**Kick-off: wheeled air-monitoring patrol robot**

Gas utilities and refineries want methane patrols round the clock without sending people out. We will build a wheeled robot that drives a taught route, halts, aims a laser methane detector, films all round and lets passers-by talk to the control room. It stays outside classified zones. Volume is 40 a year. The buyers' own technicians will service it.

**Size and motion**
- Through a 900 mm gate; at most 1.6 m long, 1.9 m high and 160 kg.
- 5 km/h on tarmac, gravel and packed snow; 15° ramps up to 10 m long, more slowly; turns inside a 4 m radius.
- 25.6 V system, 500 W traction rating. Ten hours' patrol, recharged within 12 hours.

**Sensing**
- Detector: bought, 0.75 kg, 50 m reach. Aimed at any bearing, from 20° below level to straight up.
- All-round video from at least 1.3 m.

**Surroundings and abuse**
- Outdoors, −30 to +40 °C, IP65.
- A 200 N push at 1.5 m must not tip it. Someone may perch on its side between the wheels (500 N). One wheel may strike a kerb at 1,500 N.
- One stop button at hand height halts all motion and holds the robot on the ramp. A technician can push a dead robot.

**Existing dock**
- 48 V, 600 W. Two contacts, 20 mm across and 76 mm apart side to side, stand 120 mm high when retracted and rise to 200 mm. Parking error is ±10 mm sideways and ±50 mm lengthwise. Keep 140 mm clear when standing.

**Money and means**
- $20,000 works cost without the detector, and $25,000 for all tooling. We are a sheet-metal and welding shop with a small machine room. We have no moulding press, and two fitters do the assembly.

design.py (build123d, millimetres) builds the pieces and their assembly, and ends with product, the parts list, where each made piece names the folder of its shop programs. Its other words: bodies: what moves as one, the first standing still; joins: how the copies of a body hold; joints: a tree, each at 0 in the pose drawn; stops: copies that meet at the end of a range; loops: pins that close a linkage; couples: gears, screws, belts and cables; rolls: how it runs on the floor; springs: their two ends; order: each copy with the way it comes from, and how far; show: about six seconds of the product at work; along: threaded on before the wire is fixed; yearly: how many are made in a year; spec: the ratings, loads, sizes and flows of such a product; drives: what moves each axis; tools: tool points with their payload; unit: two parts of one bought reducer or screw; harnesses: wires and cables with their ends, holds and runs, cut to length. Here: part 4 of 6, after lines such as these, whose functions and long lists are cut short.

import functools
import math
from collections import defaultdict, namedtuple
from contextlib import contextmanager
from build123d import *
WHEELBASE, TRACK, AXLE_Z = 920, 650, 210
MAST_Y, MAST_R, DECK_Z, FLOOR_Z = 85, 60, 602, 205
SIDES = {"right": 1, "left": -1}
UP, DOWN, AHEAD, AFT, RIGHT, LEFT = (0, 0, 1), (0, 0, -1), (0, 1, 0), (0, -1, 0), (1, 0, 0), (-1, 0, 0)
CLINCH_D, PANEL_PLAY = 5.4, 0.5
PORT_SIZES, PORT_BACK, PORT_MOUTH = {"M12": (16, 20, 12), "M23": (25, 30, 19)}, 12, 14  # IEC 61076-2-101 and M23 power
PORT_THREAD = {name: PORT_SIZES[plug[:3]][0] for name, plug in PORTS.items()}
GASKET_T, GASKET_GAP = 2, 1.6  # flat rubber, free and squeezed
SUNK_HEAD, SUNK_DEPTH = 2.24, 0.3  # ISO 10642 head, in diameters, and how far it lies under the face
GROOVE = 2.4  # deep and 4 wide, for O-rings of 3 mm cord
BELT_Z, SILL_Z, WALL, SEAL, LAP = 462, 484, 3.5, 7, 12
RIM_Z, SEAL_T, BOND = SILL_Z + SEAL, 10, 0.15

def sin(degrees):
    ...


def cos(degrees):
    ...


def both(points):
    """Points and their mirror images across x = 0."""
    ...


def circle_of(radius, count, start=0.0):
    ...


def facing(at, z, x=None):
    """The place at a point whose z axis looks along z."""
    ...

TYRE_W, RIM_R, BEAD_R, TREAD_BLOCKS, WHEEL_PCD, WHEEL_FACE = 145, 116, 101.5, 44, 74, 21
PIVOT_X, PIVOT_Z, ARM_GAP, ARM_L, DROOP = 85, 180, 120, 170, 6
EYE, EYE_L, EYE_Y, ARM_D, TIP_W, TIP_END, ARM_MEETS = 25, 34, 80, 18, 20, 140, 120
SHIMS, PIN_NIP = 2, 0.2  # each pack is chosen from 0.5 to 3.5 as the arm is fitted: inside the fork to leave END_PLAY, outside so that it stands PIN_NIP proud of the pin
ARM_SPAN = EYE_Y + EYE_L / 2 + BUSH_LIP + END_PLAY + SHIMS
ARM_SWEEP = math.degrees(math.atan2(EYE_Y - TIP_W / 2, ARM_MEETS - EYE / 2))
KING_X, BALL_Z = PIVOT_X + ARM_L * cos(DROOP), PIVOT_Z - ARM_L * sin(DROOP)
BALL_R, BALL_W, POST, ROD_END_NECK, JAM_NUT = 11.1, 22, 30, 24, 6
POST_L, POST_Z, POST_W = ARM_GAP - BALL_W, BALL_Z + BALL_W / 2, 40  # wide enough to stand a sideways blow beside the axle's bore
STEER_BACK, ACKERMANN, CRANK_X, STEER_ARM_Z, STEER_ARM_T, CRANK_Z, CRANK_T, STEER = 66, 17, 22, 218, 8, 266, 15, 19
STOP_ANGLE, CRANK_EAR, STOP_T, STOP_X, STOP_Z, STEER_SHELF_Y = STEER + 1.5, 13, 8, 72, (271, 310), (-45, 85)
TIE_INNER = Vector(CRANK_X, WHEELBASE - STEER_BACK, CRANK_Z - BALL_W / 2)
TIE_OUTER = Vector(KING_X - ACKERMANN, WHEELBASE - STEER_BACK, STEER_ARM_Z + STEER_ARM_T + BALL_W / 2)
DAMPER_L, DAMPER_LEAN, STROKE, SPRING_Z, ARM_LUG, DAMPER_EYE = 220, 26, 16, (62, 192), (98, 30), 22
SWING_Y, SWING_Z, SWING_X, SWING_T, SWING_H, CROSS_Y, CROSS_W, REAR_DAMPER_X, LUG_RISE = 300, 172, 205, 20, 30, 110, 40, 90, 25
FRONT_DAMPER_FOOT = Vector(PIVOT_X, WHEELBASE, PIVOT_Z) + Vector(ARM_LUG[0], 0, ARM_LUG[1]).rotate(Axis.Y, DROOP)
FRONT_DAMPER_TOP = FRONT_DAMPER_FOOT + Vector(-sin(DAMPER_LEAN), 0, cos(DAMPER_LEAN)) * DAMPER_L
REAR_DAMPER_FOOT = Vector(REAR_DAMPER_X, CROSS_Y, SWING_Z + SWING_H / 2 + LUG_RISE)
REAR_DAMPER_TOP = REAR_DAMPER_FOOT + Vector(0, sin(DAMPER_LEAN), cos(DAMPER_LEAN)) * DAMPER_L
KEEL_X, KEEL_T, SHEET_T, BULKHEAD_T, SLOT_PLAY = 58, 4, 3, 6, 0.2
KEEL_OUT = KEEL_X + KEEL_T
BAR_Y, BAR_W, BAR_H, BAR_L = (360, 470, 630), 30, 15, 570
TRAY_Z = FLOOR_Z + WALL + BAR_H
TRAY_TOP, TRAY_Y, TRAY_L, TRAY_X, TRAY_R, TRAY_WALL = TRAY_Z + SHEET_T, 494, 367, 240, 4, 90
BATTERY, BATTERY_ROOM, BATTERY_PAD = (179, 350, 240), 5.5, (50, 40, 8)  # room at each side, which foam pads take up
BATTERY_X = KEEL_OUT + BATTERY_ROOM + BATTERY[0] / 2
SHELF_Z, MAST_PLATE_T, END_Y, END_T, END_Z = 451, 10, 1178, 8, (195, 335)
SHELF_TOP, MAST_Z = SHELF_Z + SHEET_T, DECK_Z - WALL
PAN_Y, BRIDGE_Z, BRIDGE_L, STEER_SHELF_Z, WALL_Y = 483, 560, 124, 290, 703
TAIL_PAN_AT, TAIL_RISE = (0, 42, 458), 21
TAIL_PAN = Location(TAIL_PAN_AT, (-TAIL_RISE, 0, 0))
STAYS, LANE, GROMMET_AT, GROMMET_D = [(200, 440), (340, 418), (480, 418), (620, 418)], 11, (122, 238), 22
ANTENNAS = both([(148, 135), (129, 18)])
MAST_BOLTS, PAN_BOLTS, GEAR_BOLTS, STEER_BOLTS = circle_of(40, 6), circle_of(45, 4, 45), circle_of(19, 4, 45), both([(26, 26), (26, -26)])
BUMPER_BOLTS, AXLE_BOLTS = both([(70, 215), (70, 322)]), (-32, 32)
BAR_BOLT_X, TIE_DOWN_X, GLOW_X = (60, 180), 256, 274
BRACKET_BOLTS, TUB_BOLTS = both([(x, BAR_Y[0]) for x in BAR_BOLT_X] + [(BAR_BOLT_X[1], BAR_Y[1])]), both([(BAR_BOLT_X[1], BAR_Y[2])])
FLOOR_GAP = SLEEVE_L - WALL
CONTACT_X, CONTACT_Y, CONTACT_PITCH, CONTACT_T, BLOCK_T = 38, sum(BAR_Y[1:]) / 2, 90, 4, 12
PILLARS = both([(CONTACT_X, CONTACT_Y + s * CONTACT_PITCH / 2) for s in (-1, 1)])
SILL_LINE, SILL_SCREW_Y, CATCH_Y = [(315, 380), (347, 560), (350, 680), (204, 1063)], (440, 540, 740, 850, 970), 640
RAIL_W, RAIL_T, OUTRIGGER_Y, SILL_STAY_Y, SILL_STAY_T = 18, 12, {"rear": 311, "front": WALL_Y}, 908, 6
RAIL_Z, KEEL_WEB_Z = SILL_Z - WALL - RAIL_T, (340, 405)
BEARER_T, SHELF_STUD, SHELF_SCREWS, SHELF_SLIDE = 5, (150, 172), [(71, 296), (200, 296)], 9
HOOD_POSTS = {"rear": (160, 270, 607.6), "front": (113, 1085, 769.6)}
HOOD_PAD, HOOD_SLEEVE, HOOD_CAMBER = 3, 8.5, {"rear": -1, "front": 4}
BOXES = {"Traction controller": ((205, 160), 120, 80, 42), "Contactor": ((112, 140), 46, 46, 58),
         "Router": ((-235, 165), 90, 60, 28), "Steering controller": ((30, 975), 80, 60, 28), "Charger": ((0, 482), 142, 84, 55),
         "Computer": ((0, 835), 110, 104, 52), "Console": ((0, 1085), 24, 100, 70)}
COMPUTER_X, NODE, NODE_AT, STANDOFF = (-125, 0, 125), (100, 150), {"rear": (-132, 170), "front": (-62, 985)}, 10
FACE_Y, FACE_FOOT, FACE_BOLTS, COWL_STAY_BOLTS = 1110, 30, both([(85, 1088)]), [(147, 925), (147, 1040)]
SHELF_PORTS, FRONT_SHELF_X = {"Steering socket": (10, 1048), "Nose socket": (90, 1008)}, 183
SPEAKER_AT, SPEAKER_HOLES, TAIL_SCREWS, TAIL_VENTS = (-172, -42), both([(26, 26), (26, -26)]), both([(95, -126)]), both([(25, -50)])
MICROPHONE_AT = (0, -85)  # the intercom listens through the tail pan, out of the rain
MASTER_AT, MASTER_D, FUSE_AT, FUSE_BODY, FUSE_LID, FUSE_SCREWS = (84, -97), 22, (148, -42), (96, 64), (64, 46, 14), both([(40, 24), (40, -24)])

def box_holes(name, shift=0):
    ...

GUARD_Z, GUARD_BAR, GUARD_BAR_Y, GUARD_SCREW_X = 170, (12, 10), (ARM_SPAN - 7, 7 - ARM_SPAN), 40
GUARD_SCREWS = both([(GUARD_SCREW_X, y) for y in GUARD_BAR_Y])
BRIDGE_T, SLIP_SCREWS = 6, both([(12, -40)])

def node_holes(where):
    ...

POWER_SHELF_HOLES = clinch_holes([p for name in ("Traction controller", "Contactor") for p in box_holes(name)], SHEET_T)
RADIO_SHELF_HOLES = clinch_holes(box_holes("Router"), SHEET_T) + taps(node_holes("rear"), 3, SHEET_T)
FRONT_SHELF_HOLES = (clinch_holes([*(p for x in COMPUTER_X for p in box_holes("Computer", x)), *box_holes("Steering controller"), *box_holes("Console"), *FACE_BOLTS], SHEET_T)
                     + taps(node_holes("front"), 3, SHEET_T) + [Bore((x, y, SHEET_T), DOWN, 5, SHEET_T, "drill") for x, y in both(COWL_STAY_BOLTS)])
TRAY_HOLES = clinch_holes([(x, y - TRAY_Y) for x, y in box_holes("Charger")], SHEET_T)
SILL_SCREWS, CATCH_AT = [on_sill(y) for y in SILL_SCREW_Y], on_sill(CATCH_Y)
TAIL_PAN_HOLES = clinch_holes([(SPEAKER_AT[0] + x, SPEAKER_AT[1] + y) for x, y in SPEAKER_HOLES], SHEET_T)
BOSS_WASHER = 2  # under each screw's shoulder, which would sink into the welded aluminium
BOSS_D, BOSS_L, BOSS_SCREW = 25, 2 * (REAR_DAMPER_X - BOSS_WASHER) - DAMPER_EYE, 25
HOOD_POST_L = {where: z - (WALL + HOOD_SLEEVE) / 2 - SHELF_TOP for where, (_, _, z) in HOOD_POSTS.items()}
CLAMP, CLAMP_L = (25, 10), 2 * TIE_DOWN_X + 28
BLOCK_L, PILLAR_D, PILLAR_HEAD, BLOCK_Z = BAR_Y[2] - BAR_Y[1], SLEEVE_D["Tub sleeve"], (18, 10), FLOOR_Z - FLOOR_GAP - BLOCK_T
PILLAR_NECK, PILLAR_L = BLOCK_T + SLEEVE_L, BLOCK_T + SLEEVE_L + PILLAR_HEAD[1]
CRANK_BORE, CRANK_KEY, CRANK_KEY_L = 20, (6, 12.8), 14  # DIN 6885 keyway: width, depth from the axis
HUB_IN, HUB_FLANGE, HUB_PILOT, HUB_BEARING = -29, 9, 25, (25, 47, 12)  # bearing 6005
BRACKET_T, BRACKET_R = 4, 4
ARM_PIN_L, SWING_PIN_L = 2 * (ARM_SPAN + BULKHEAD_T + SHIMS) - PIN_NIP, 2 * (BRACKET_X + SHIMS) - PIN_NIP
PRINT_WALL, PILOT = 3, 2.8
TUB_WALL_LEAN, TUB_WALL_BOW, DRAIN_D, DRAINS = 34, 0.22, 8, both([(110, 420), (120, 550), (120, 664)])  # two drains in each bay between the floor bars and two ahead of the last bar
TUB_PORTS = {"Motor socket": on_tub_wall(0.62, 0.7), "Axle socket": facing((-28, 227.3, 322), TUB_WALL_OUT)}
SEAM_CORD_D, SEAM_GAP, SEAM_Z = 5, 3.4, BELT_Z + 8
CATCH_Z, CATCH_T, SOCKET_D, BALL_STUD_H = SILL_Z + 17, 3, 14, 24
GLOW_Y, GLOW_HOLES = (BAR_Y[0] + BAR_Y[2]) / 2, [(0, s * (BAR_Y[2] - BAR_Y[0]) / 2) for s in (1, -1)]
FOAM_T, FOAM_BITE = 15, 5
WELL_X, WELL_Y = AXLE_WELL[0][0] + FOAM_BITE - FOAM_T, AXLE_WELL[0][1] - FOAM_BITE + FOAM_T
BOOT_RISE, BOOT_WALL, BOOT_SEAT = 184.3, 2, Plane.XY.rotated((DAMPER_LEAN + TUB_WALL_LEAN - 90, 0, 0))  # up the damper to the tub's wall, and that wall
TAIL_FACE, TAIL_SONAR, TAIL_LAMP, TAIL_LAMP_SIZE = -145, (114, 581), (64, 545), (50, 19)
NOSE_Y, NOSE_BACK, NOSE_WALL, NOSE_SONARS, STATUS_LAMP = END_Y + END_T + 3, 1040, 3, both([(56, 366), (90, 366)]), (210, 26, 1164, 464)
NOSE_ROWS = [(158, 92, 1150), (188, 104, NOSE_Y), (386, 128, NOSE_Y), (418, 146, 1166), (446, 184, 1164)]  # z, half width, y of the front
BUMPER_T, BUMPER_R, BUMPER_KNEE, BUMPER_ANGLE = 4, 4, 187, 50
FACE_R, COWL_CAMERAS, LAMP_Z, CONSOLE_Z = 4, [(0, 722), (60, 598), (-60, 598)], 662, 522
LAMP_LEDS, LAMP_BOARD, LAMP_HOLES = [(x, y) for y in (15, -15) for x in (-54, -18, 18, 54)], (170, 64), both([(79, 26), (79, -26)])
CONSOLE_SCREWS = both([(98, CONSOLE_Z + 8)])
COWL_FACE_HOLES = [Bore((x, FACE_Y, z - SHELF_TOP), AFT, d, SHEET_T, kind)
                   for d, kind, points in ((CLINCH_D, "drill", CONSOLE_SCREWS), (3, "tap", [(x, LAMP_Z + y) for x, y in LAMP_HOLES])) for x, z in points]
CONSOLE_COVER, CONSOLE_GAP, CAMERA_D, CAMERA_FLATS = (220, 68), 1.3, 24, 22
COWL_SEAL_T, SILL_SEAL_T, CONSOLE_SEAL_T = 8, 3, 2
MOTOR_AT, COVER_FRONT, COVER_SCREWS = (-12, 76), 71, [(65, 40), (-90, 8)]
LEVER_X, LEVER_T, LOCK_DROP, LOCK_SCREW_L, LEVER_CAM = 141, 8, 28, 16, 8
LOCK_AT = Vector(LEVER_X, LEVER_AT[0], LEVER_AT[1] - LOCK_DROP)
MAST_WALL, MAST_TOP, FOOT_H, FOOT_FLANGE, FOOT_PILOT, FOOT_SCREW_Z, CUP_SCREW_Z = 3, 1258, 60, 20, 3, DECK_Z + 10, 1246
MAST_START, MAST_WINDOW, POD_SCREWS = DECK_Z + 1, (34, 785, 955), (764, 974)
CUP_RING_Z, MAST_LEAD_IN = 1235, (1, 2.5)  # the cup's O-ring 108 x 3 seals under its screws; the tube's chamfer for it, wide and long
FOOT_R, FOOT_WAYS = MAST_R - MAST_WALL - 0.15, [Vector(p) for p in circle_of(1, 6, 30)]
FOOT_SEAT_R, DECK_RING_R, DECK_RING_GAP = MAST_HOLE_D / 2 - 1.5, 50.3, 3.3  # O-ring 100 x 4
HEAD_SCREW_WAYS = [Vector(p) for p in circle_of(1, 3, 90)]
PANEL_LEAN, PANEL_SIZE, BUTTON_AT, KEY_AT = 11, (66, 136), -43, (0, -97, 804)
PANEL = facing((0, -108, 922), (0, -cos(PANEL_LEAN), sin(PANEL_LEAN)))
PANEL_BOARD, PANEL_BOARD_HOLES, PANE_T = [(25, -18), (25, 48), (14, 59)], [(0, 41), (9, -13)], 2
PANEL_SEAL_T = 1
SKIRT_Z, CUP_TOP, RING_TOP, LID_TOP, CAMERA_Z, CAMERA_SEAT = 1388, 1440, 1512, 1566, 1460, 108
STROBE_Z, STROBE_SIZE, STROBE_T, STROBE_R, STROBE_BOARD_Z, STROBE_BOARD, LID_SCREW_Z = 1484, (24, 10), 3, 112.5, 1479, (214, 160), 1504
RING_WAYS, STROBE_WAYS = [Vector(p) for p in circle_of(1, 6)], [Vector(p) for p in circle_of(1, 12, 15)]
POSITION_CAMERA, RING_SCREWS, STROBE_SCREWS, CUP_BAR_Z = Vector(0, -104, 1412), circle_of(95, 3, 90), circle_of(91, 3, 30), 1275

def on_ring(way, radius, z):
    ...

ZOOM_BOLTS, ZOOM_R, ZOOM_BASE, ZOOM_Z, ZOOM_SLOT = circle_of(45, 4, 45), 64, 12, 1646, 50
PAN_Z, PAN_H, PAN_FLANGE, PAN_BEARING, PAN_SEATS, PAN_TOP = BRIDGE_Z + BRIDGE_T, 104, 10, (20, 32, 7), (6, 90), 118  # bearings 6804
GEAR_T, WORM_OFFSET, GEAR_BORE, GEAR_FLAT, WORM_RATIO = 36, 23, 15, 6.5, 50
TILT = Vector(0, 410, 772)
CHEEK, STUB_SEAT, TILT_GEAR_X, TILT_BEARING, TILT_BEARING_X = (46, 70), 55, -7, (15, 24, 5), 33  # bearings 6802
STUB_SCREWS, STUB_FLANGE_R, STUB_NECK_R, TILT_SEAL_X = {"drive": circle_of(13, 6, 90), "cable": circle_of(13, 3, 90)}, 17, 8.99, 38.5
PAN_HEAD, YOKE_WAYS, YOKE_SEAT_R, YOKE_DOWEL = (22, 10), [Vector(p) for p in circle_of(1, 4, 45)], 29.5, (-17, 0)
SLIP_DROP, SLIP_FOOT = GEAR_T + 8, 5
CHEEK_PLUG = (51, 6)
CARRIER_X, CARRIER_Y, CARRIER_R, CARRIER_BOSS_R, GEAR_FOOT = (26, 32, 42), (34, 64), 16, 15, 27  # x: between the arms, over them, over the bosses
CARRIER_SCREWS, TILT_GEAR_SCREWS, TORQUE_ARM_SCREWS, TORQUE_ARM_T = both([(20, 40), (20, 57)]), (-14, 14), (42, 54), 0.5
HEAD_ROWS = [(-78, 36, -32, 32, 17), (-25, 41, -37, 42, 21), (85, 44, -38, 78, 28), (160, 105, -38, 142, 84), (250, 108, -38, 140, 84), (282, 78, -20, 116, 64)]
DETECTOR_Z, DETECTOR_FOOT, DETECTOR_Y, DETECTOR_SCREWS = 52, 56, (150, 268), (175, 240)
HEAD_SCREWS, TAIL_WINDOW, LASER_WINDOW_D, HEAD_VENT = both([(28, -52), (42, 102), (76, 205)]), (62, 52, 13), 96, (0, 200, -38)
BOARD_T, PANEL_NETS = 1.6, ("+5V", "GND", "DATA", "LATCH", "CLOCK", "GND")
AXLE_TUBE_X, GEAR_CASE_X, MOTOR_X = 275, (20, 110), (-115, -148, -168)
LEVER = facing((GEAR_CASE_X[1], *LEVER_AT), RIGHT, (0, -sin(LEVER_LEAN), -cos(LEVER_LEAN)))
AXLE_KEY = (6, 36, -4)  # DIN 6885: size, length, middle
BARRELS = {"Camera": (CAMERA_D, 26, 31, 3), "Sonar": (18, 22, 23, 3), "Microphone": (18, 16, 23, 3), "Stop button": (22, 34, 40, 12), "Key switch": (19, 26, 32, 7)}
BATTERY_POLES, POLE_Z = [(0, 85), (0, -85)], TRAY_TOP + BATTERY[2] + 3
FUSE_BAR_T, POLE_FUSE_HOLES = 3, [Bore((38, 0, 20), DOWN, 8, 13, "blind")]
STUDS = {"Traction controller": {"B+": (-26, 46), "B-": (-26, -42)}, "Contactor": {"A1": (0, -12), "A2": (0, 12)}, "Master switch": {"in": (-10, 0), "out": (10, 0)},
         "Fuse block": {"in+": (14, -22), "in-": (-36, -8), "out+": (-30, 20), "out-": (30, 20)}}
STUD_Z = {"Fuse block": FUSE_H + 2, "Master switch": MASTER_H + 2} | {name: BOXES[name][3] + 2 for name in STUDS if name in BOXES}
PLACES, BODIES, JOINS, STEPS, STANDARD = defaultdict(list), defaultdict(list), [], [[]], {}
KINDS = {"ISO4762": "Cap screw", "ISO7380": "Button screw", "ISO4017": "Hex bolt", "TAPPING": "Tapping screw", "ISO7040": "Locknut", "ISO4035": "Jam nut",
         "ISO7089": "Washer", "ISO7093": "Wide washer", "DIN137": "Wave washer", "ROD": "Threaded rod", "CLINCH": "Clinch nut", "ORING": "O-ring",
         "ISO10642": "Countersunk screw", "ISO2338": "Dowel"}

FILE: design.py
def copy(piece, place, body="frame"):
    kind, _, size = piece.partition(" ")
    if kind in KINDS:
        piece = f"{KINDS[kind]} {size}"
        STANDARD[piece] = f"{kind} {size}"
    PLACES[piece].append(place)
    BODIES[body].append(f"{piece}-{len(PLACES[piece])}")
    return BODIES[body][-1]


def step(names, way, travel, then=()):
    """then: further moves on the way out."""
    STEPS[-1].append({"put": names, **({"path": [list(Vector(way) * travel), *then]} if then else {"from": list(Vector(way)), "travel": travel})})
    return names


def fit(piece, place, way, travel, body="frame", then=(), **joined):
    """One copy in a step of its own. joined: the kind of join, and the copy or copies that it is made to."""
    name, = step([copy(piece, place, body)], way, travel, then)
    JOINS.extend([name, other, kind] for kind, others in joined.items() for other in ([others] if isinstance(others, str) else others))
    return name


def turn(place, way):
    """A direction of a placed piece."""
    return (place * Pos(way)).position - place.position


def point(place, *at):
    return (place * Pos(*at)).position


def push(piece, place, travel, body="frame", **joined):
    """A copy that comes in along its own z axis."""
    return fit(piece, place, turn(place, UP), travel, body, **joined)


def screws(piece, place, points, body="frame", then=()):
    """Fasteners at points of a face."""
    length = float(piece.rpartition("x")[2]) if "x" in piece.split()[-1] else 30
    return step([copy(piece, place * Pos(p), body) for p in points], turn(place, UP), length + 2, then)


@contextmanager
def group(name, way, travel, then=()):
    STEPS.append([])
    yield
    steps = STEPS.pop()
    STEPS[-1].append({"group": name, "steps": steps})
    step(["@" + name], way, travel, then)


def bearing(name, place, way, inner_body, outer_body, seat):
    rings = step([copy(name + " inner ring", place, inner_body), copy(name + " outer ring", place, outer_body)], way, 30)
    JOINS.append([rings[1], seat, "press"])
    return rings[0]


def clinch(sheet, holes):
    """Nuts pressed in from the far side, after anodising."""
    for hole in holes:
        if hole.d == CLINCH_D:
            push("CLINCH M4", PLACES[sheet][0] * facing(Vector(hole.at) + Vector(hole.along) * hole.depth, hole.along), 5, press=sheet + "-1")


def barrel(name, place, wall, then=()):
    unit = push(name, place, BARRELS[name][1] + 5)
    push(f"Ring nut M{BARRELS[name][0]}", place * Pos(0, 0, -wall) * FLIP, BARRELS[name][1], then=then)
    return unit


def port(name, place, wall):
    """place: on the wall's outside. Socket and rubber washer, drawn squeezed, go in from inside with their leads; the nut is outside."""
    d, inward = PORT_THREAD[name], turn(place, DOWN)
    fit(f"Socket washer M{d}", place * Pos(0, 0, -wall - GASKET_GAP), inward, 10)
    fit(name, place * Pos(0, 0, -wall - GASKET_GAP), inward, PORT_MOUTH + 2)
    push(f"Socket nut M{d}", place, 12)


def sided(s, z, thickness):
    """The place of a plate that lies on z: as drawn on the right, turned over on the left."""
    return Location((0, 0, z + thickness * (s < 0)), (0, 90 - 90 * s, 0))


def across(s, y):
    """The place of an upright sheet whose front is at y, on the right or the left."""
    return facing((0, y, 0), AFT) * sided(s, 0, KEEL_T)


FLIP, HERE, CENTRE = Rot(180, 0, 0), Location(), [(0, 0)]

# Frame
tray = push("Tray", Pos(0, TRAY_Y, TRAY_Z), 20)
for y in BAR_Y:
    fit("Floor bar", Pos(0, y, FLOOR_Z + WALL), DOWN, 20, weld=tray)
keels = [fit("Keel", facing((x, 0, 0), RIGHT, AHEAD), UP, 120, weld=tray) for x in (KEEL_X, -KEEL_OUT)]
fit("Splash wall", facing((0, WALL_Y, TRAY_TOP), AFT), UP, 240, weld=keels)
for y, z in STAYS:
    fit("Keel stay", Pos(0, y, z), UP, 200, weld=keels)
push("Damper boss", facing((-BOSS_L / 2, REAR_DAMPER_TOP.Y, REAR_DAMPER_TOP.Z), RIGHT), 160, weld=keels)
push("Steering shelf", Pos(0, WHEELBASE, STEER_SHELF_Z), 180, weld=keels)
fit("Steering stop", facing((0, WHEELBASE + STEER_SHELF_Y[0], 0), AFT), RIGHT, 150, weld=keels)
fit("Crank screen", facing((0, WHEELBASE - ARM_SPAN - 1.5, (STEER_SHELF_Z + SHELF_Z) / 2), AFT), UP, 200, weld=keels)
for y in GUARD_BAR_Y:
    fit("Guard bar", Pos(0, WHEELBASE + y, GUARD_Z + SHEET_T), DOWN, 20, weld=keels)

for s in (1, -1):
    fit("Bulkhead", facing((0, WHEELBASE + s * (ARM_SPAN + BULKHEAD_T / 2) + BULKHEAD_T / 2, 0), AFT), DOWN, 160, weld=keels)
    fit("Damper plate", facing((0, WHEELBASE + s * (DAMPER_EYE + KEEL_T) / 2 + KEEL_T / 2, FRONT_DAMPER_TOP.Z), AFT), RIGHT, 190, weld=keels)
fit("End plate", facing((0, END_Y + END_T, 0), AFT), AHEAD, 20, weld=keels)
fit("Tail pan", TAIL_PAN, turn(TAIL_PAN, DOWN), 20, weld=keels)
fit("Keel web", facing((0, OUTRIGGER_Y["rear"], 0), AFT), UP, 100, weld=keels)
push("Mast plate", Pos(0, 0, MAST_Z - MAST_PLATE_T), 20, weld=keels)
push("Head bridge", Pos(0, PAN_Y, BRIDGE_Z), 20, weld=keels)
shelf = push("Front shelf", Pos(0, 0, SHELF_Z), 20, weld=keels)
sill_stay = fit("Sill stay", facing((0, SILL_STAY_Y, 0), AFT), UP, 20, weld=shelf)
for s, keel in zip((1, -1), keels):
    arms = [fit(where.title() + " outrigger", across(s, y), (s, 0, 0), 140, weld=[keel, shelf] if where == "front" else keel) for where, y in OUTRIGGER_Y.items()]
    fit("Shelf bearer", sided(s, SHELF_Z - BEARER_T, BEARER_T), (s, 0, 0), 220, weld=[keel, arms[0]])
    fit("Sill rail", sided(s, RAIL_Z, RAIL_T), UP, 20, weld=[*arms, sill_stay])
for name, holes in (("Tray", TRAY_HOLES), ("Tail pan", TAIL_PAN_HOLES), ("Front shelf", FRONT_SHELF_HOLES)):
    clinch(name, holes)
for x, y in both(COWL_STAY_BOLTS):
    push("Clinch stud", facing((x, y, SHELF_Z), DOWN), 20, press=shelf)

# Steering drive
STEERING = Pos(0, WHEELBASE, STEER_SHELF_Z + KEEL_T)
step([copy("Steering gearmotor", STEERING), *(copy("Steering " + part, STEERING, "crank") for part in ("shaft", "gear", "clutch"))], UP, 3, [(0, 75, 0), (0, 0, 70), (0, 300, 0)])
screws("ISO4762 M6x16", Pos(0, WHEELBASE, STEER_SHELF_Z) * FLIP, STEER_BOLTS)
fit("Crank key", STEERING * facing((6.5, 0, CRANK_Z + CRANK_KEY_L / 2 - STEERING.position.Z), RIGHT, UP), RIGHT, 8, "crank")
fit("Crank", Pos(0, WHEELBASE, CRANK_Z), DOWN, 130, "crank")
for piece, z in (("ISO7093 M8", 0), ("ISO4762 M8x20", 2)):
    screws(piece, Pos(0, WHEELBASE, CRANK_Z - z) * FLIP, CENTRE, "crank")


# Charger
def stud_nuts(name):
    screws("ISO7040 M5", PLACES[name][0] * Pos(0, 0, STUD_Z[name]), STUDS[name].values())


def box(name, z=SHELF_TOP, shift=0):
    push(name, Pos(BOXES[name][0][0] + shift, BOXES[name][0][1], z), 30, then=[(0, -460, 0)] * (name == "Charger"))
    screws("ISO4762 M4x8", Pos(0, 0, z + 3), box_holes(name, shift))
    if name in STUDS:
        stud_nuts(name)


box("Charger", TRAY_TOP)

# Tub and what hangs under it
fit("Tail seal", facing((0, TAIL_PAN_AT[1] - FOAM_BITE + FOAM_T, 0), AFT), DOWN, 20, glue="Tail pan-1")
fit("Floor seal", facing((0, WALL_Y - SHEET_T, 0), AFT), DOWN, 45, glue="Splash wall-1")
for s, keel in zip((1, -1), keels):
    fit("Keel seal", facing((s * (KEEL_OUT + FOAM_T / 2) - FOAM_T / 2, 0, 0), RIGHT, AHEAD), DOWN, 250, glue=keel)
    fit("Corner seal", facing((s * (WELL_X + KEEL_OUT + FOAM_T) / 2, WELL_Y, 0), AFT), DOWN, 30, glue="Front shelf-1")
    fit("Well seal", facing((s * (WELL_X + FOAM_T / 2) - FOAM_T / 2, 0, 0), RIGHT, AHEAD), DOWN, 30, glue="Front shelf-1")
BELLY = Pos(0, 0, FLOOR_Z) * Rot(0, 180, 0)
with group("tub", DOWN, 320):
    tub = fit("Tub", HERE, DOWN, 10)
    for piece, points in (("Bracket sleeve", BRACKET_BOLTS), ("Tub sleeve", TUB_BOLTS)):
        for at in points:
            push(piece, BELLY * Pos(*at, -WALL), 10, glue=tub)
    for piece, points in (("Bracket seal", BRACKET_BOLTS), ("Pillar seal", TUB_BOLTS + PILLARS), ("Drain valve", DRAINS)):
        for at in points:
            push(piece, BELLY * Pos(at), 12, glue=tub)
    contact_block = push("Contact block", BELLY * Pos(0, 0, FLOOR_GAP), 20)
    pillars = [push("Contact pillar", Pos(x, y, BLOCK_Z), 25, press=contact_block) for x, y in PILLARS]
    for s in (1, -1):
        fit("Charging plate", Pos(s * CONTACT_X, CONTACT_Y, BLOCK_Z - CONTACT_T), DOWN, 20)
        push("Pillar guard", Pos(s * CONTACT_X, CONTACT_Y, FLOOR_Z + WALL), 20, glue=tub)
    screws("ISO10642 M4x10", BELLY * Pos(0, 0, FLOOR_GAP + BLOCK_T + CONTACT_T - SUNK_DEPTH), PILLARS)
    for name, place in TUB_PORTS.items():
        port(name, place * Pos(0, 0, TUB_WALL_BOW), WALL + TUB_WALL_BOW)
push("Pivot bracket", facing((0, BAR_Y[0], FLOOR_Z - FLOOR_GAP), DOWN, AHEAD), 20)
screws("ISO4762 M8x25", BELLY * Pos(0, 0, FLOOR_GAP + BRACKET_T), BRACKET_BOLTS)
for piece, z in (("ISO7093 M8", 0), ("ISO4762 M8x20", 2)):
    screws(piece, BELLY * Pos(0, 0, FLOOR_GAP + z), TUB_BOLTS)
for s in (1, -1):
    for piece, z in (("Lamp gasket", 0), ("Ground light", GASKET_GAP)):
        push(piece, BELLY * Pos(-s * GLOW_X, GLOW_Y, z), 20)
screws("ISO7380 M5x20", BELLY * Pos(0, 0, GASKET_GAP + 8), both([(GLOW_X, y) for y in BAR_Y[::2]]))
screws("ISO4762 M4x8", Pos(0, 0, BLOCK_Z + PILLAR_L), PILLARS[2:])


def damper(name, foot, top, pin, way, travel):
    place = facing(foot, top - foot, pin)
    return step([copy("Damper body", place, name + " damper"), copy("Damper rod", place, name + " damper rod"), copy("Damper spring", place * Pos(0, 0, SPRING_Z[0]), name + " damper")], way, travel)


def bushes(place, width, body, seat):
    for flip in (HERE, FLIP):
        push("Flanged bush", place * flip * Pos(0, 0, width / 2), 14, body, press=seat)


def pin(piece, place, length, fork, way):
    """fork: the thickness of its two plates; way: where the inner shims come from."""
    ends = [place * flip * Pos(0, 0, (length + PIN_NIP) / 2) for flip in (HERE, FLIP)]
    step([copy("Shim pack", at * Pos(0, 0, -fork - 2 * SHIMS)) for at in ends], way, 40)
    push(piece, place * Pos(0, 0, -length / 2), length + 5)
    for at in ends:
        for part, z in (("Shim pack", -SHIMS), ("ISO7093 M6", 0), ("ISO7380 M6x16", 1.6)):
            screws(part, at * Pos(0, 0, z), CENTRE)


def damper_pin(at, way, body, then=()):
    place = facing(at, way)
    push("Shoulder screw", place * Pos(0, 0, 15), 48, body)
    push("ISO7089 M10", place * FLIP * Pos(0, 0, 15), 18, body, then=then)
    push("ISO7040 M10", place * FLIP * Pos(0, 0, 17), 16, body, then=then)


def rod_end(place, body, ball_place, ball_body):
    """Screwed into the end that lies along -x of place, with its jam nut."""
    with group(f"rod end {len(PLACES['Rod end']) + 1}", turn(place, RIGHT), 30):
        step([copy("Rod end", place, body), copy("Rod end ball", ball_place, ball_body)], UP, 10)
        push("ISO4035 M12", place * facing((-ROD_END_NECK, 0, 0), LEFT, AHEAD), 30, body)


def wheel(place, body, axle_body):
    push("ISO7089 M16", place * Pos(0, 0, WHEEL_FACE), 30, axle_body)
    push("ISO7040 M16", place * Pos(0, 0, WHEEL_FACE + 3), 30, axle_body)
    step([copy("Wheel", place, body), copy("Tyre", place, body)], turn(place, UP), 130)
    screws("ISO4017 M8x25", place * Pos(0, 0, 35), circle_of(WHEEL_PCD / 2, 5), body)


# Front suspension
for side, s in SIDES.items():
    corner, knuckle = Location((0, WHEELBASE, 0), 90 - 90 * s), f"{side} knuckle"
    for level, rise in (("lower", 0), ("upper", ARM_GAP)):
        arm, body = corner * Location((PIVOT_X, 0, PIVOT_Z + rise), (0, DROOP, 0)), f"{side} {level} arm"
        with group(body, (s, 0, 0), 60):
            tip = fit(level.title() + " tip", arm * facing((0, TIP_W / 2, 0), AFT), UP, 10, body)
            eyes = []
            for flip in (HERE, FLIP):
                tube = fit("Arm tube", arm * flip * Location((EYE / 2, EYE_Y, 0), -ARM_SWEEP), turn(arm * flip, AHEAD), 20, body, weld=tip)
                eyes.append((arm * flip * facing((0, EYE_Y, 0), AHEAD), fit("Arm eye", arm * flip * facing((0, EYE_Y, 0), AHEAD), turn(arm, LEFT), 20, body, weld=tube)))
            for place, eye in eyes:
                bushes(place, EYE_L, body, eye)
            if not rise:
                push("Plain bush", arm * facing((ARM_LUG[0], -TIP_W / 2, ARM_LUG[1]), AHEAD), 24, body, press=tip)
            rod_end(arm * Pos(ARM_L, 0, 0), body, corner * Pos(KING_X, 0, BALL_Z + rise), knuckle)
        pin("Arm pin", facing((s * PIVOT_X, WHEELBASE, PIVOT_Z + rise), AHEAD), ARM_PIN_L, BULKHEAD_T, (s, 0, 0))
        if not rise:
            foot, top = (Vector(s * p.X, p.Y, p.Z) for p in (FRONT_DAMPER_FOOT, FRONT_DAMPER_TOP))
            damper(side + " front", foot, top, AHEAD, (s * cos(DAMPER_LEAN), 0, sin(DAMPER_LEAN)), 60)
            damper_pin(foot, AHEAD, side + " front damper")
            damper_pin(top, AHEAD, "frame")
    hub = corner * facing((TRACK / 2, 0, AXLE_Z), RIGHT, UP)
    with group(knuckle, (s, 0, 0), 60):
        post = push("Knuckle", corner * Pos(KING_X, 0, POST_Z), 10, knuckle)
        push("Stub axle", hub, 35, knuckle, weld=post)
        fit("Steering arm", Location((s * KING_X, WHEELBASE, STEER_ARM_Z + STEER_ARM_T * (s < 0)), (0, 90 - 90 * s, 0)), AFT, 10, knuckle, weld=post)
    for z, flip in ((BALL_Z, FLIP), (BALL_Z + ARM_GAP, HERE)):
        screws("ISO4017 M10x35", corner * Pos(KING_X, 0, z) * flip * Pos(0, 0, BALL_W / 2), CENTRE, knuckle)
    inner, outer = (Vector(s * p.X, p.Y, p.Z) for p in (TIE_INNER, TIE_OUTER))
    with group(side + " tie rod", (s, 0, 0), 70):
        push("Tie rod", facing(inner, outer - inner) * Pos(0, 0, ROD_END_NECK + JAM_NUT), 10, side + " tie rod")
        for at, other, body in ((inner, outer, "crank"), (outer, inner, knuckle)):
            rod_end(facing(at, (at - other).cross(Vector(AHEAD)), at - other), side + " tie rod", Pos(at), body)
    screws("ISO4017 M10x35", Pos(inner) * FLIP * Pos(0, 0, BALL_W / 2), CENTRE, "crank")
    screws("ISO4017 M10x45", Pos(outer) * Pos(0, 0, BALL_W / 2), CENTRE, knuckle)
    push("ISO7040 M10", Pos(outer.X, outer.Y, STEER_ARM_Z) * FLIP, 18, knuckle)
    body = side + " front wheel"
    with group(side + " front hub", (s, 0, 0), 80):
        seat = push("Front hub", hub, 10, body)
        bearing("Hub bearing", hub * Pos(0, 0, HUB_IN), (-s, 0, 0), knuckle, body, seat)
        push("Hub spacer", hub * Pos(0, 0, HUB_IN + HUB_BEARING[2]), 45, knuckle)
        bearing("Hub bearing", hub * Pos(0, 0, WHEEL_FACE - HUB_BEARING[2]), (s, 0, 0), knuckle, body, seat)
    wheel(hub, body, knuckle)

# Guard under the crank
fit("Crank guard", Pos(0, WHEELBASE, GUARD_Z), DOWN, 20)
screws("ISO7380 M5x12", Pos(0, WHEELBASE, GUARD_Z) * FLIP, GUARD_SCREWS)

# Rear struts, while the bearers over their top screws are open
for side, s in SIDES.items():
    foot, top = (Vector(s * p.X, p.Y, p.Z) for p in (REAR_DAMPER_FOOT, REAR_DAMPER_TOP))
    way = (top - foot).normalized()
    with group(side + " rear strut", -way, 200):
        damper(side + " rear", foot, top, RIGHT, UP, 10)
        push("Damper boot", facing(foot + way * BOOT_RISE, way), 70, glue=tub)
    fit("ISO7089 M10", facing((s * BOSS_L / 2, top.Y, top.Z), (s, 0, 0)), AHEAD, 25, then=[(s * 25, 0, 0), (0, 0, 400)])
    for piece, reach in (("ISO7089 M12", BOSS_SCREW - 2.5), ("Short shoulder screw", BOSS_SCREW)):
        push(piece, facing((s * (BOSS_L / 2 + BOSS_WASHER + reach), top.Y, top.Z), (s, 0, 0)), 43)

# Electronics
TIES = {}


def tie_mount(name, seat, place, body="frame"):
    TIES[name] = push("Tie mount", place, 10, body, glue=seat)


def node_board(where):
    screws("Board spacer", Pos(0, 0, SHELF_TOP), node_holes(where))
    push(where.title() + " node board", Pos(*NODE_AT[where], SHELF_TOP + STANDOFF), 30)
    screws("ISO4762 M3x6", Pos(0, 0, SHELF_TOP + STANDOFF + BOARD_T), node_holes(where))


def hood_post(where, s):
    x, y, _ = HOOD_POSTS[where]
    push(where.title() + " hood post", Pos(s * x, y, SHELF_TOP), 20)
    screws("ISO7380 M6x16", Pos(s * x, y, SHELF_Z) * FLIP, CENTRE)


for name, at in SHELF_PORTS.items():
    port(name, facing((*at, SHELF_Z), DOWN), SHEET_T)
for name, shift in (("Steering controller", 0), *(("Computer", x) for x in COMPUTER_X), ("Console", 0)):
    box(name, shift=shift)
node_board("front")
for s in (1, -1):
    hood_post("front", s)
for name, seat, place in (("tail", "Tail pan-1", TAIL_PAN * facing((-110, -50, SHEET_T), UP, AHEAD)), ("speaker", "Tail pan-1", TAIL_PAN * facing((-80, -20, SHEET_T), UP, AHEAD)),
                          ("pack", keels[0], facing((KEEL_OUT, 165, 512), RIGHT, AHEAD)),
                          *((name, "Mast plate-1", facing((x, 145, MAST_Z - MAST_PLATE_T), DOWN, AHEAD)) for name, x in (("node", 90), ("charger", 116))),
                          ("aerials", "Mast plate-1", facing((0, 42, MAST_Z - MAST_PLATE_T), DOWN, LEFT)),
                          ("steering", shelf, facing((62.5, 835, SHELF_TOP), UP, AHEAD)), ("trunk", shelf, facing((-62.5, 835, SHELF_TOP), UP, AHEAD))):
    tie_mount(name, seat, place)
SPEAKER = TAIL_PAN * Pos(*SPEAKER_AT, SHEET_T)
push("Speaker", SPEAKER, 20)
screws("ISO4762 M4x8", SPEAKER * Pos(0, 0, 3), SPEAKER_HOLES, then=[(0, 0, 60), (-300, 0, 0)])
microphone = barrel("Microphone", TAIL_PAN * Pos(MICROPHONE_AT) * FLIP, SHEET_T, [tuple(turn(TAIL_PAN, AFT) * 200)])
for at in TAIL_VENTS:
    push("Vent plug", TAIL_PAN * Pos(at) * FLIP, 12, glue="Tail pan-1")
FUSES, MASTER = TAIL_PAN * Pos(*FUSE_AT, SHEET_T), TAIL_PAN * Pos(*MASTER_AT, SHEET_T)
push("Fuse gasket", FUSES, 10)
with group("fuse block", turn(TAIL_PAN, UP), 25, [(300, 0, 0)]):
    fuse_block = push("Fuse block", FUSES * Pos(0, 0, GASKET_GAP), 10)
    stud_nuts("Fuse block")
screws("ISO7380 M4x10", FUSES * Pos(0, 0, -SHEET_T) * FLIP, FUSE_SCREWS)
fit("Fuse lid", FUSES * Pos(0, 0, GASKET_GAP), turn(TAIL_PAN, DOWN), 16, snap=fuse_block)
with group("master switch", turn(TAIL_PAN, UP), 36, [tuple(turn(TAIL_PAN, AFT) * 200)]):
    step([copy("Master switch", MASTER), copy("Master knob", MASTER, "master knob")], UP, 10)
    stud_nuts("Master switch")
push(f"Ring nut M{MASTER_D}", MASTER * Pos(0, 0, -SHEET_T) * FLIP, 15)
screws("Shelf stud", Pos(0, 0, SHELF_Z), both([SHELF_STUD]))
for s, name, holes, units, mounts in ((1, "Power shelf", POWER_SHELF_HOLES, ("Traction controller", "Contactor"), {"right lamp": (225, 292)}),
                                      (-1, "Radio shelf", RADIO_SHELF_HOLES, ("Router",), {"left lamp": (-235, 292), "LAN": (-125, 290)})):
    with group(name.lower(), AHEAD, SHELF_SLIDE, [(0, 0, 30), (10 * s, 240, 0), (0, 0, 150)]):
        seat = push(name, Pos(0, 0, SHELF_Z), 10)
        clinch(name, holes)
        for unit in units:
            box(unit)
        if s < 0:
            node_board("rear")
        else:
            push("Grommet", Pos(*GROMMET_AT, SHELF_TOP), 12)
        hood_post("rear", s)
        for mount, at in mounts.items():
            tie_mount(mount, seat, Pos(*at, SHELF_TOP))
shelf_screws = screws("ISO7380 M5x8", Pos(0, 0, SHELF_TOP), both(SHELF_SCREWS))

# Pan drive of the detector head
PAN = Pos(0, PAN_Y, PAN_Z)


def worm_gearmotor(place, way, case_body, wheel_body, rotor_body):
    worm = place * facing((WORM_OFFSET, 0, 0), AHEAD)
    step([copy("Worm gear case", place, case_body), copy("Stepper motor", worm, case_body), copy("Output encoder", place, case_body),
          copy("Worm wheel", place, wheel_body), copy("Clutch hub", place, wheel_body), copy("Worm and rotor", worm, rotor_body)], way, 60)


worm_gearmotor(PAN * Pos(0, 0, -BRIDGE_T - GEAR_T / 2), AHEAD, "frame", "head yoke", "pan rotor")
screws("ISO4762 M3x12", PAN, GEAR_BOLTS)
with group("pan spindle", UP, 60):
    housing = push("Pan housing", PAN, 10)
    bearing("Pan bearing", PAN * Pos(0, 0, PAN_SEATS[0]), DOWN, "head yoke", "frame", housing)
    push("Pan spacer", PAN * Pos(0, 0, PAN_SEATS[0] + PAN_BEARING[2]), 100, "head yoke")
    race = bearing("Pan bearing", PAN * Pos(0, 0, PAN_SEATS[1]), UP, "head yoke", "frame", housing)
    push("Shaft seal", PAN * Pos(0, 0, PAN_H - 5), 10, press=housing)
    shaft = push("Pan shaft", PAN, 170, "head yoke", press=race)
    push("ISO2338 4x10", PAN * Pos(*YOKE_DOWEL, PAN_TOP - 6.5), 12, "head yoke", press=shaft)
    push("Ring nut M20", PAN * Pos(0, 0, PAN_SEATS[0]) * FLIP, 55, "head yoke")
screws("ISO4762 M6x16", PAN * Pos(0, 0, PAN_FLANGE), PAN_BOLTS)
SLIP = Pos(0, PAN_Y, BRIDGE_Z - SLIP_DROP - 3)
with group("slip ring", DOWN, 50, [(0, 180, 0), (0, 0, 150)]):
    push("Slip ring holder", Pos(0, PAN_Y, BRIDGE_Z), 10)
    step([copy("Slip ring", SLIP), copy("Slip ring rotor", SLIP, "head yoke")], DOWN, 25)
    screws("TAPPING 2.9x9.5", SLIP * FLIP * Pos(0, 0, 2), both([(12, 0)]))
    push("Slip ring coupling", SLIP * Pos(0, 0, 6), 16, "head yoke", press=["Slip ring rotor-1", "Pan shaft-1"])
screws("ISO4762 M4x10", Pos(0, PAN_Y, BRIDGE_Z - SLIP_FOOT) * Rot(0, 180, 0), SLIP_SCREWS)

# Rear axle
AXLE = Pos(0, 0, AXLE_Z)
with group("swing arm", AFT, 400):
    cross = push("Swing tube", Pos(0, CROSS_Y, SWING_Z), 10, "swing arm")
    arms = [fit("Swing side", facing((s * SWING_X - SWING_T / 2, 0, SWING_Z), RIGHT, AHEAD), (s, 0, 0), 10, "swing arm", weld=cross) for s in (1, -1)]
    lugs = [fit("Damper lug", facing((s * REAR_DAMPER_X - TIP_W / 2, CROSS_Y, SWING_Z + SWING_H / 2), RIGHT, AHEAD), UP, 10, "swing arm", weld=cross) for s in (1, -1)]
    for s, arm, lug in zip((1, -1), arms, lugs):
        bushes(facing((s * SWING_X, SWING_Y, SWING_Z), RIGHT), SWING_T, "swing arm", arm)
        push("Plain bush", facing((s * REAR_DAMPER_X - TIP_W / 2, CROSS_Y, REAR_DAMPER_FOOT.Z), RIGHT), 24, "swing arm", press=lug)
    rear_hubs = {side: facing((s * TRACK / 2, 0, AXLE_Z), (s, 0, 0), UP) for side, s in SIDES.items()}
    step([copy("Transaxle", AXLE, "swing arm"), copy("Freewheel lever", AXLE * LEVER, "freewheel lever"), *(copy("Half shaft", hub, side + " rear wheel") for side, hub in rear_hubs.items()),
          copy("Freewheel switch", AXLE * Pos(LEVER.position), "swing arm"),
          *(copy(piece, AXLE * facing((x, *MOTOR_AT), LEFT), "swing arm") for piece, x in zip(("Traction motor", "Brake", "Motor encoder"), (GEAR_CASE_X[0], *MOTOR_X)))], UP, 100)
    screws("ISO4762 M8x25", Pos(0, 0, SWING_Z + SWING_H / 2 + 10), both([(SWING_X, y) for y in AXLE_BOLTS]), "swing arm")
    tie_mount("switch", "Transaxle-1", AXLE * facing((GEAR_CASE_X[1], 10, 105), RIGHT, AFT), "swing arm")
    push("Drive cover", AXLE, 200, "swing arm")
    push("Lever lock screw", AXLE * facing(LOCK_AT, RIGHT) * Pos(0, 0, LEVER_T), LOCK_SCREW_L + 2, "lever lock")
    tie_mount("brake", "Drive cover-1", AXLE * facing((-90, COVER_FRONT, MOTOR_AT[1]), AHEAD, LEFT), "swing arm")
    screws("ISO7380 M5x12", AXLE * facing((0, COVER_FRONT, 0), AHEAD), [(x, -z) for x, z in COVER_SCREWS], "swing arm")
pin("Swing pin", facing((0, SWING_Y, SWING_Z), RIGHT), SWING_PIN_L, BRACKET_T, DOWN)
for side, s in SIDES.items():
    damper_pin((s * REAR_DAMPER_X, CROSS_Y, REAR_DAMPER_FOOT.Z), (s, 0, 0), side + " rear damper", [(0, 50, 0), (0, 0, -120)])
    push("Axle key", rear_hubs[side] * facing((6.5, 0, AXLE_KEY[2]), RIGHT, UP), 8, side + " rear wheel")
    push("Rear hub", rear_hubs[side], 80, side + " rear wheel")
    wheel(rear_hubs[side], side + " rear wheel", side + " rear wheel")

# Nose
with group("nose", AHEAD, 160):
    nose = push("Nose", HERE, 10)
    front_sonars = [barrel("Sonar", facing((x, NOSE_Y, z), AHEAD), NOSE_WALL) for x, z in NOSE_SONARS]
    push("Status lamp", facing((0, STATUS_LAMP[2] + 1, STATUS_LAMP[3]), AHEAD), 15, glue=nose)
    low, high = (Vector(x - NOSE_WALL, NOSE_BACK + 30, z) for z, x, _ in NOSE_ROWS[1:3])
    tie_mount("nose", nose, facing(low + (high - low) * 0.88, (high - low).cross(Vector(AHEAD)), AHEAD))
fit("Bumper", facing((0, NOSE_Y + BUMPER_T, 0), AFT), AHEAD, 40)
screws("ISO7380 M8x16", facing((0, NOSE_Y + BUMPER_T, 0), AHEAD), [(x, -z) for x, z in BUMPER_BOLTS])

# Batteries
for s, keel in zip((1, -1), keels):
    for way in (1, -1):
        push("Battery pad", facing((s * (BATTERY_X - 25), TRAY_Y + way * (TRAY_L / 2 - SHEET_T), TRAY_TOP + 32), (0, -way, 0)), 10, glue=tray)
        push("Battery pad", facing((s * KEEL_OUT, TRAY_Y + way * 130, 415), (s, 0, 0), AHEAD), 10, glue=keel)
    push("Battery", Pos(s * BATTERY_X, TRAY_Y, TRAY_TOP), 70, then=[(s * 5, 0, 0), (0, 0, 290)])
for y, lead in zip(BAR_Y[::2], ("minus", "link")):
    step([copy("ROD M6x275", Pos(x, y, FLOOR_Z + WALL + 278)) for x in (TIE_DOWN_X, -TIE_DOWN_X)], UP, 20)
    clamp = push("Battery clamp", Pos(0, y, TRAY_TOP + BATTERY[2]), 40)
    screws("ISO7040 M6", Pos(0, y, TRAY_TOP + BATTERY[2] + CLAMP[1]), both([(TIE_DOWN_X, 0)]))
    tie_mount(lead, clamp, Pos(0, y, TRAY_TOP + BATTERY[2] + CLAMP[1]))
# Each pack has a fuse on its plus pole. The terminals, each with its x axis along its lead or fuse:
POLES = {(side, sign): facing((s * BATTERY_X, TRAY_Y + BATTERY_POLES[k][1], POLE_Z), UP, out) for side, s, sign, k, out in (
    ("right", 1, "+", 1, LEFT), ("right", 1, "-", 0, (-2, 1, 0)), ("left", -1, "+", 0, RIGHT), ("left", -1, "-", 1, (2, -1, 0)))}
for side, out in (("right", AFT), ("left", (3, 2, 0))):
    push("Pole fuse", POLES[side, "+"], 20)
    POLES[side, "fused"] = facing(point(POLES[side, "+"], *POLE_FUSE_HOLES[0].at), UP, out)
    POLES[side, "+"] *= Pos(0, 0, FUSE_BAR_T)
for piece, z in (("DIN137 M8", 0), ("ISO4017 M8x12", 0.5)):
    pole_bolts = step([copy(piece, place * Pos(0, 0, z)) for place in POLES.values()], UP, 20)
for place, bolt in zip(POLES.values(), pole_bolts):
    push("Pole cap", place, 15, press=bolt)

# Tail
with group("tail", turn(TAIL_PAN, AFT), 60):
    tail = push("Tail panel", HERE, 10)
    rear_sonars = [barrel("Sonar", facing((x, TAIL_FACE, z), AFT), PRINT_WALL + 1) for x, z in both([TAIL_SONAR])]
    for x, z in both([TAIL_LAMP]):
        push("Tail lamp", facing((x, TAIL_FACE, z), AFT), 15, glue=tail)
screws("TAPPING 3.5x13", TAIL_PAN * Rot(0, 180, 0), TAIL_SCREWS)

# Upper shell and cowl
FACE = facing((0, FACE_Y, 0), AHEAD, LEFT)
fit("Sill seal", FACE, UP, 40, glue="Front shelf-1")
for s in (1, -1):
    fit("Seam cord", sided(s, SEAM_Z, 0), (s, 0, 0), 10, glue=tub)
upper_shell = push("Upper shell", HERE, 320)
for piece, z in (("Sealing washer", 0), ("ISO7380 M5x12", 1.2)):
    screws(piece, Pos(0, 0, SILL_Z + z), both(SILL_SCREWS))
screws("Ball stud", Pos(0, 0, SILL_Z), both([CATCH_AT]))
for s in (1, -1):
    fit("Hood seal", sided(s, SILL_Z, SEAL_T), UP, 15, glue=upper_shell)
for piece in ("Coaming", "Hood cord"):
    push(piece, HERE, 15, glue=upper_shell)
LAMPS = FACE * Pos(0, LAMP_Z, -SHEET_T - STANDOFF - BOARD_T)
with group("cowl face", UP, 100):
    face = push("Cowl face", Pos(0, 0, SHELF_TOP), 10)
    for side in SIDES:
        fit(side.title() + " cowl stay", Location((0, 0, SHELF_TOP), 90), AFT, 30, weld=face)
    clinch("Cowl face", COWL_FACE_HOLES)
    push("Cowl bezel", FACE, 10, glue=face)
    fit("Cowl seal", FACE * Pos(0, 0, -SHEET_T - COWL_SEAL_T), AFT, 10, glue=face)
    cowl_cameras = [barrel("Camera", FACE * Pos(p), SHEET_T) for p in COWL_CAMERAS]
    for x, y in LAMP_LEDS:
        push("Lamp lens", FACE * Pos(x, LAMP_Z + y), 15, glue=face)
    screws("Board spacer", FACE * Pos(0, LAMP_Z, -SHEET_T) * FLIP, LAMP_HOLES)
    fit("Lamp board", LAMPS, AFT, 20)
    screws("ISO4762 M3x6", LAMPS * FLIP, LAMP_HOLES)
screws("ISO4762 M4x8", Pos(0, 0, SHELF_TOP + SHEET_T), FACE_BOLTS)
screws("ISO7040 M5", Pos(0, 0, SHELF_TOP + SHEET_T), both(COWL_STAY_BOLTS))
push("Console seal", FACE * Pos(0, CONSOLE_Z), 30, glue=face)
push("Console cover", FACE * Pos(0, CONSOLE_Z, CONSOLE_GAP), 30)
screws("ISO7380 M4x10", FACE * Pos(0, 0, CONSOLE_GAP + 4), CONSOLE_SCREWS)

# Mast
MAST = Pos(0, MAST_Y)
with group("mast foot", UP, 20):
    mast_foot = push("Mast foot", MAST * Pos(0, 0, MAST_Z), 20)
    fit("ORING 100x4", MAST * Pos(0, 0, DECK_Z + DECK_RING_GAP / 2), DOWN, 15, press=mast_foot)

screws("ISO4762 M8x30", MAST * Pos(0, 0, MAST_Z + FOOT_FLANGE), MAST_BOLTS)
tube = push("Mast tube", MAST, 70)
for way in FOOT_WAYS:
    screws("ISO7380 M6x16", MAST * on_ring(way, MAST_R, FOOT_SCREW_Z), CENTRE)
push("Mast collar", MAST * Pos(0, 0, DECK_Z), 680, glue=tube)
for x, y in ANTENNAS:
    push("Antenna seal", Pos(x, y, DECK_Z), 10, glue=upper_shell)
    push("Antenna", Pos(x, y, DECK_Z + GASKET_GAP), 28)
with group("camera head", UP, 50):
    cup = push("Camera cup", MAST, 10)
    fit("ORING 108x3", MAST * Pos(0, 0, CUP_RING_Z), DOWN, 12, press=cup)
    ring_cameras = [barrel("Camera", MAST * facing(POSITION_CAMERA, AFT), 6)]
    with group("camera ring", UP, 70):
        housing = push("Camera ring", MAST, 10)
        ring_cameras += [barrel("Camera", MAST * on_ring(way, CAMERA_SEAT, CAMERA_Z), 4) for way in RING_WAYS]
        for way in STROBE_WAYS:
            push("Strobe window", MAST * on_ring(way, STROBE_R - STROBE_T, STROBE_Z), 10, glue=housing)
    screws("TAPPING 3.5x13", MAST * Pos(0, 0, CUP_TOP + 3), RING_SCREWS)
    push("Strobe board", MAST * Pos(0, 0, STROBE_BOARD_Z), 50)
    screws("TAPPING 2.9x9.5", MAST * Pos(0, 0, STROBE_BOARD_Z + BOARD_T), STROBE_SCREWS)
for way in HEAD_SCREW_WAYS:
    screws("TAPPING 3.5x13", MAST * facing(way * MAST_R + Vector(0, 0, CUP_SCREW_Z), way), CENTRE)
with group("mast pod", AFT, 40):
    pod = push("Mast pod", MAST, 10)
    barrel("Key switch", MAST * facing(KEY_AT, AFT), 4)
    barrel("Stop button", MAST * PANEL * Pos(0, BUTTON_AT, -PANE_T), 4)
screws("ISO4762 M3x8", MAST * facing((0, -MAST_R - 5, 0), AFT), [(0, z) for z in POD_SCREWS])
push("Panel board", MAST * PANEL * Pos(0, 0, -7), 25)
screws("TAPPING 2.9x9.5", MAST * PANEL * Pos(0, 0, BOARD_T - 7), PANEL_BOARD_HOLES)
with group("panel window", turn(PANEL, UP), 12):
    pane = push("Panel window", MAST * PANEL * Pos(0, 0, -PANE_T), 10, glue=pod)
    fit("Panel seal", MAST * PANEL * Pos(0, 0, -PANE_T - PANEL_SEAL_T), turn(PANEL, DOWN), 10, glue=pane)
ZOOM = MAST * Pos(0, 0, ZOOM_Z)
with group("zoom camera", UP, 40):
    lid = push("Ring lid", MAST, 10)
    fit("ORING 215x3", MAST * Pos(0, 0, RING_TOP - 14), DOWN, 10, press=lid)
    push("ORING 108x3", MAST * Pos(0, 0, LID_TOP - GROOVE / 2), 10, press=lid)
    step([copy("Zoom camera base", ZOOM), copy("Zoom camera dome", ZOOM, "camera dome"), copy("Zoom camera drum", ZOOM, "camera drum"), copy("Zoom lens", ZOOM, "camera drum")], UP, 20)
    screws("ISO4762 M4x10", MAST * Pos(0, 0, LID_TOP - 4) * FLIP, ZOOM_BOLTS)
for way in HEAD_SCREW_WAYS:
    screws("TAPPING 2.9x9.5", MAST * facing(way * 113 + Vector(0, 0, LID_SCREW_Z), way), CENTRE)

# Hood
for where, post in HOOD_POSTS.items():
    for k, (x, y, _) in enumerate(both([post]), 1):
        pad = push("Hood pad", Pos(x, y, SHELF_TOP + HOOD_POST_L[where]), 10, glue=f"{where.title()} hood post-{k}")
        push("Hood sleeve", Pos(x, y, SHELF_TOP + HOOD_POST_L[where]), 10, press=pad)
with group("hood", UP, 320):
    hood = push("Hood", HERE, 10)
    for side, s in SIDES.items():
        catch = fit(side.title() + " hood catch", HERE, (-s, 0, 0), 20, glue=hood)
        fit("Ball socket", Pos(s * CATCH_AT[0], CATCH_Y, CATCH_Z), DOWN, 20, press=catch)
for where, post in HOOD_POSTS.items():
    for s, at in zip((1, -1), both([post])):
        push("Hood pad", Location(at, (0, s * HOOD_CAMBER[where], 0)), 10, glue="Hood-1")
        for piece, z in (("ISO7093 M6", 0), ("ISO7380 M6x20", 1.6)):
            screws(piece, Pos(at) * Pos(0, 0, (HOOD_SLEEVE - WALL) / 2 + z), CENTRE)

# Detector head
with group("pedestal", UP, 90):
    push("Pedestal", Pos(0, PAN_Y), 10, glue="Hood-1")
    push("ORING 47x3", PAN * Pos(0, 0, PAN_H - 5), 12, press="Pedestal-1")
HEAD = Pos(TILT)
push("Yoke", HEAD, 20, "head yoke")
for way in YOKE_WAYS:
    screws("ISO7380 M4x16", PAN * on_ring(way, YOKE_SEAT_R, PAN_TOP - PAN_HEAD[1] / 2), CENTRE, "head yoke")
with group("detector head", UP, 150):
    base = push("Head base", HEAD, 10, "head")
    with group("tilt drive", UP, 60):
        carrier = push("Tilt carrier", HEAD, 10, "head")
        for s in (1, -1):
            seat = HEAD * facing((s * TILT_BEARING_X, 0, 0), (s, 0, 0))
            push("Snap ring", seat, 15, "head", snap=carrier)
            bearing("Tilt bearing", seat, (s, 0, 0), "head yoke", "head", carrier)
            push("Tilt seal", HEAD * facing((s * TILT_SEAL_X, 0, 0), (s, 0, 0)), 10, "head", press=carrier)
        leaf = HEAD * Pos(TILT_GEAR_X, 0, -GEAR_FOOT - TORQUE_ARM_T)
        fit("Torque arm", leaf, DOWN, 10, "head")
        screws("ISO7380 M4x6", leaf * Rot(0, 180, 0), [(0, y) for y in TORQUE_ARM_SCREWS], "head")
        worm_gearmotor(HEAD * facing((TILT_GEAR_X, 0, 0), LEFT, UP), UP, "head", "head yoke", "tilt rotor")
        screws("ISO7380 M4x6", leaf * Rot(0, 180, 0), [(0, y) for y in TILT_GEAR_SCREWS], "head")  # tightened with a 15 mm mandrel through bearings and hub
    screws("ISO4762 M4x12", HEAD * Pos(0, 0, -GEAR_FOOT - 5) * Rot(0, 180, 0), CARRIER_SCREWS, "head")
    tie_mount("head", "Stepper motor-2", HEAD * facing((TILT_GEAR_X + 17.5, 70, WORM_OFFSET), RIGHT, AHEAD), "head")
    push("Vent plug", HEAD * facing(HEAD_VENT, DOWN), 12, "head", glue=base)
    fit("Methane detector", HEAD * Pos(0, 0, DETECTOR_Z), UP, 60, "head")
    screws("ISO4762 M4x10", HEAD * Pos(0, 0, DETECTOR_Z - DETECTOR_FOOT - 5) * Rot(0, 180, 0), [(0, y) for y in DETECTOR_SCREWS], "head")
for kind, s in (("drive", -1), ("cable", 1)):
    seat = HEAD * facing((s * STUB_SEAT, 0, 0), (-s, 0, 0), UP)
    fit(kind.title() + " trunnion", seat, (s, 0, 0), 85, "head yoke")
    screws("TAPPING 2.9x9.5", seat * Pos(0, 0, -2.5) * Rot(0, 180, 0), STUB_SCREWS[kind], "head yoke")
cover = push("Head cover", HEAD, 120, "head")
screws("TAPPING 3.5x13", HEAD * Pos(0, 0, -3) * Rot(0, 180, 0), HEAD_SCREWS, "head", then=[(0, 0, -38), (300, 0, 0)])
push("Laser window", HEAD * facing((0, HEAD_ROWS[-1][0] - 2, DETECTOR_Z), AHEAD), 10, "head", glue=cover)
push("Head tail window", HEAD * facing((0, HEAD_ROWS[0][0] + 2, 0), AFT), 10, "head", glue=cover)
for s in (1, -1):
    push("Trunnion cap", HEAD * facing((s * CHEEK[1], 0, 0), (s, 0, 0)), 10, "head yoke", glue="Yoke-1")
    push("Vent plug", HEAD * facing((s * CHEEK[1], *CHEEK_PLUG), (s, 0, 0)), 12, "head yoke", glue="Yoke-1")
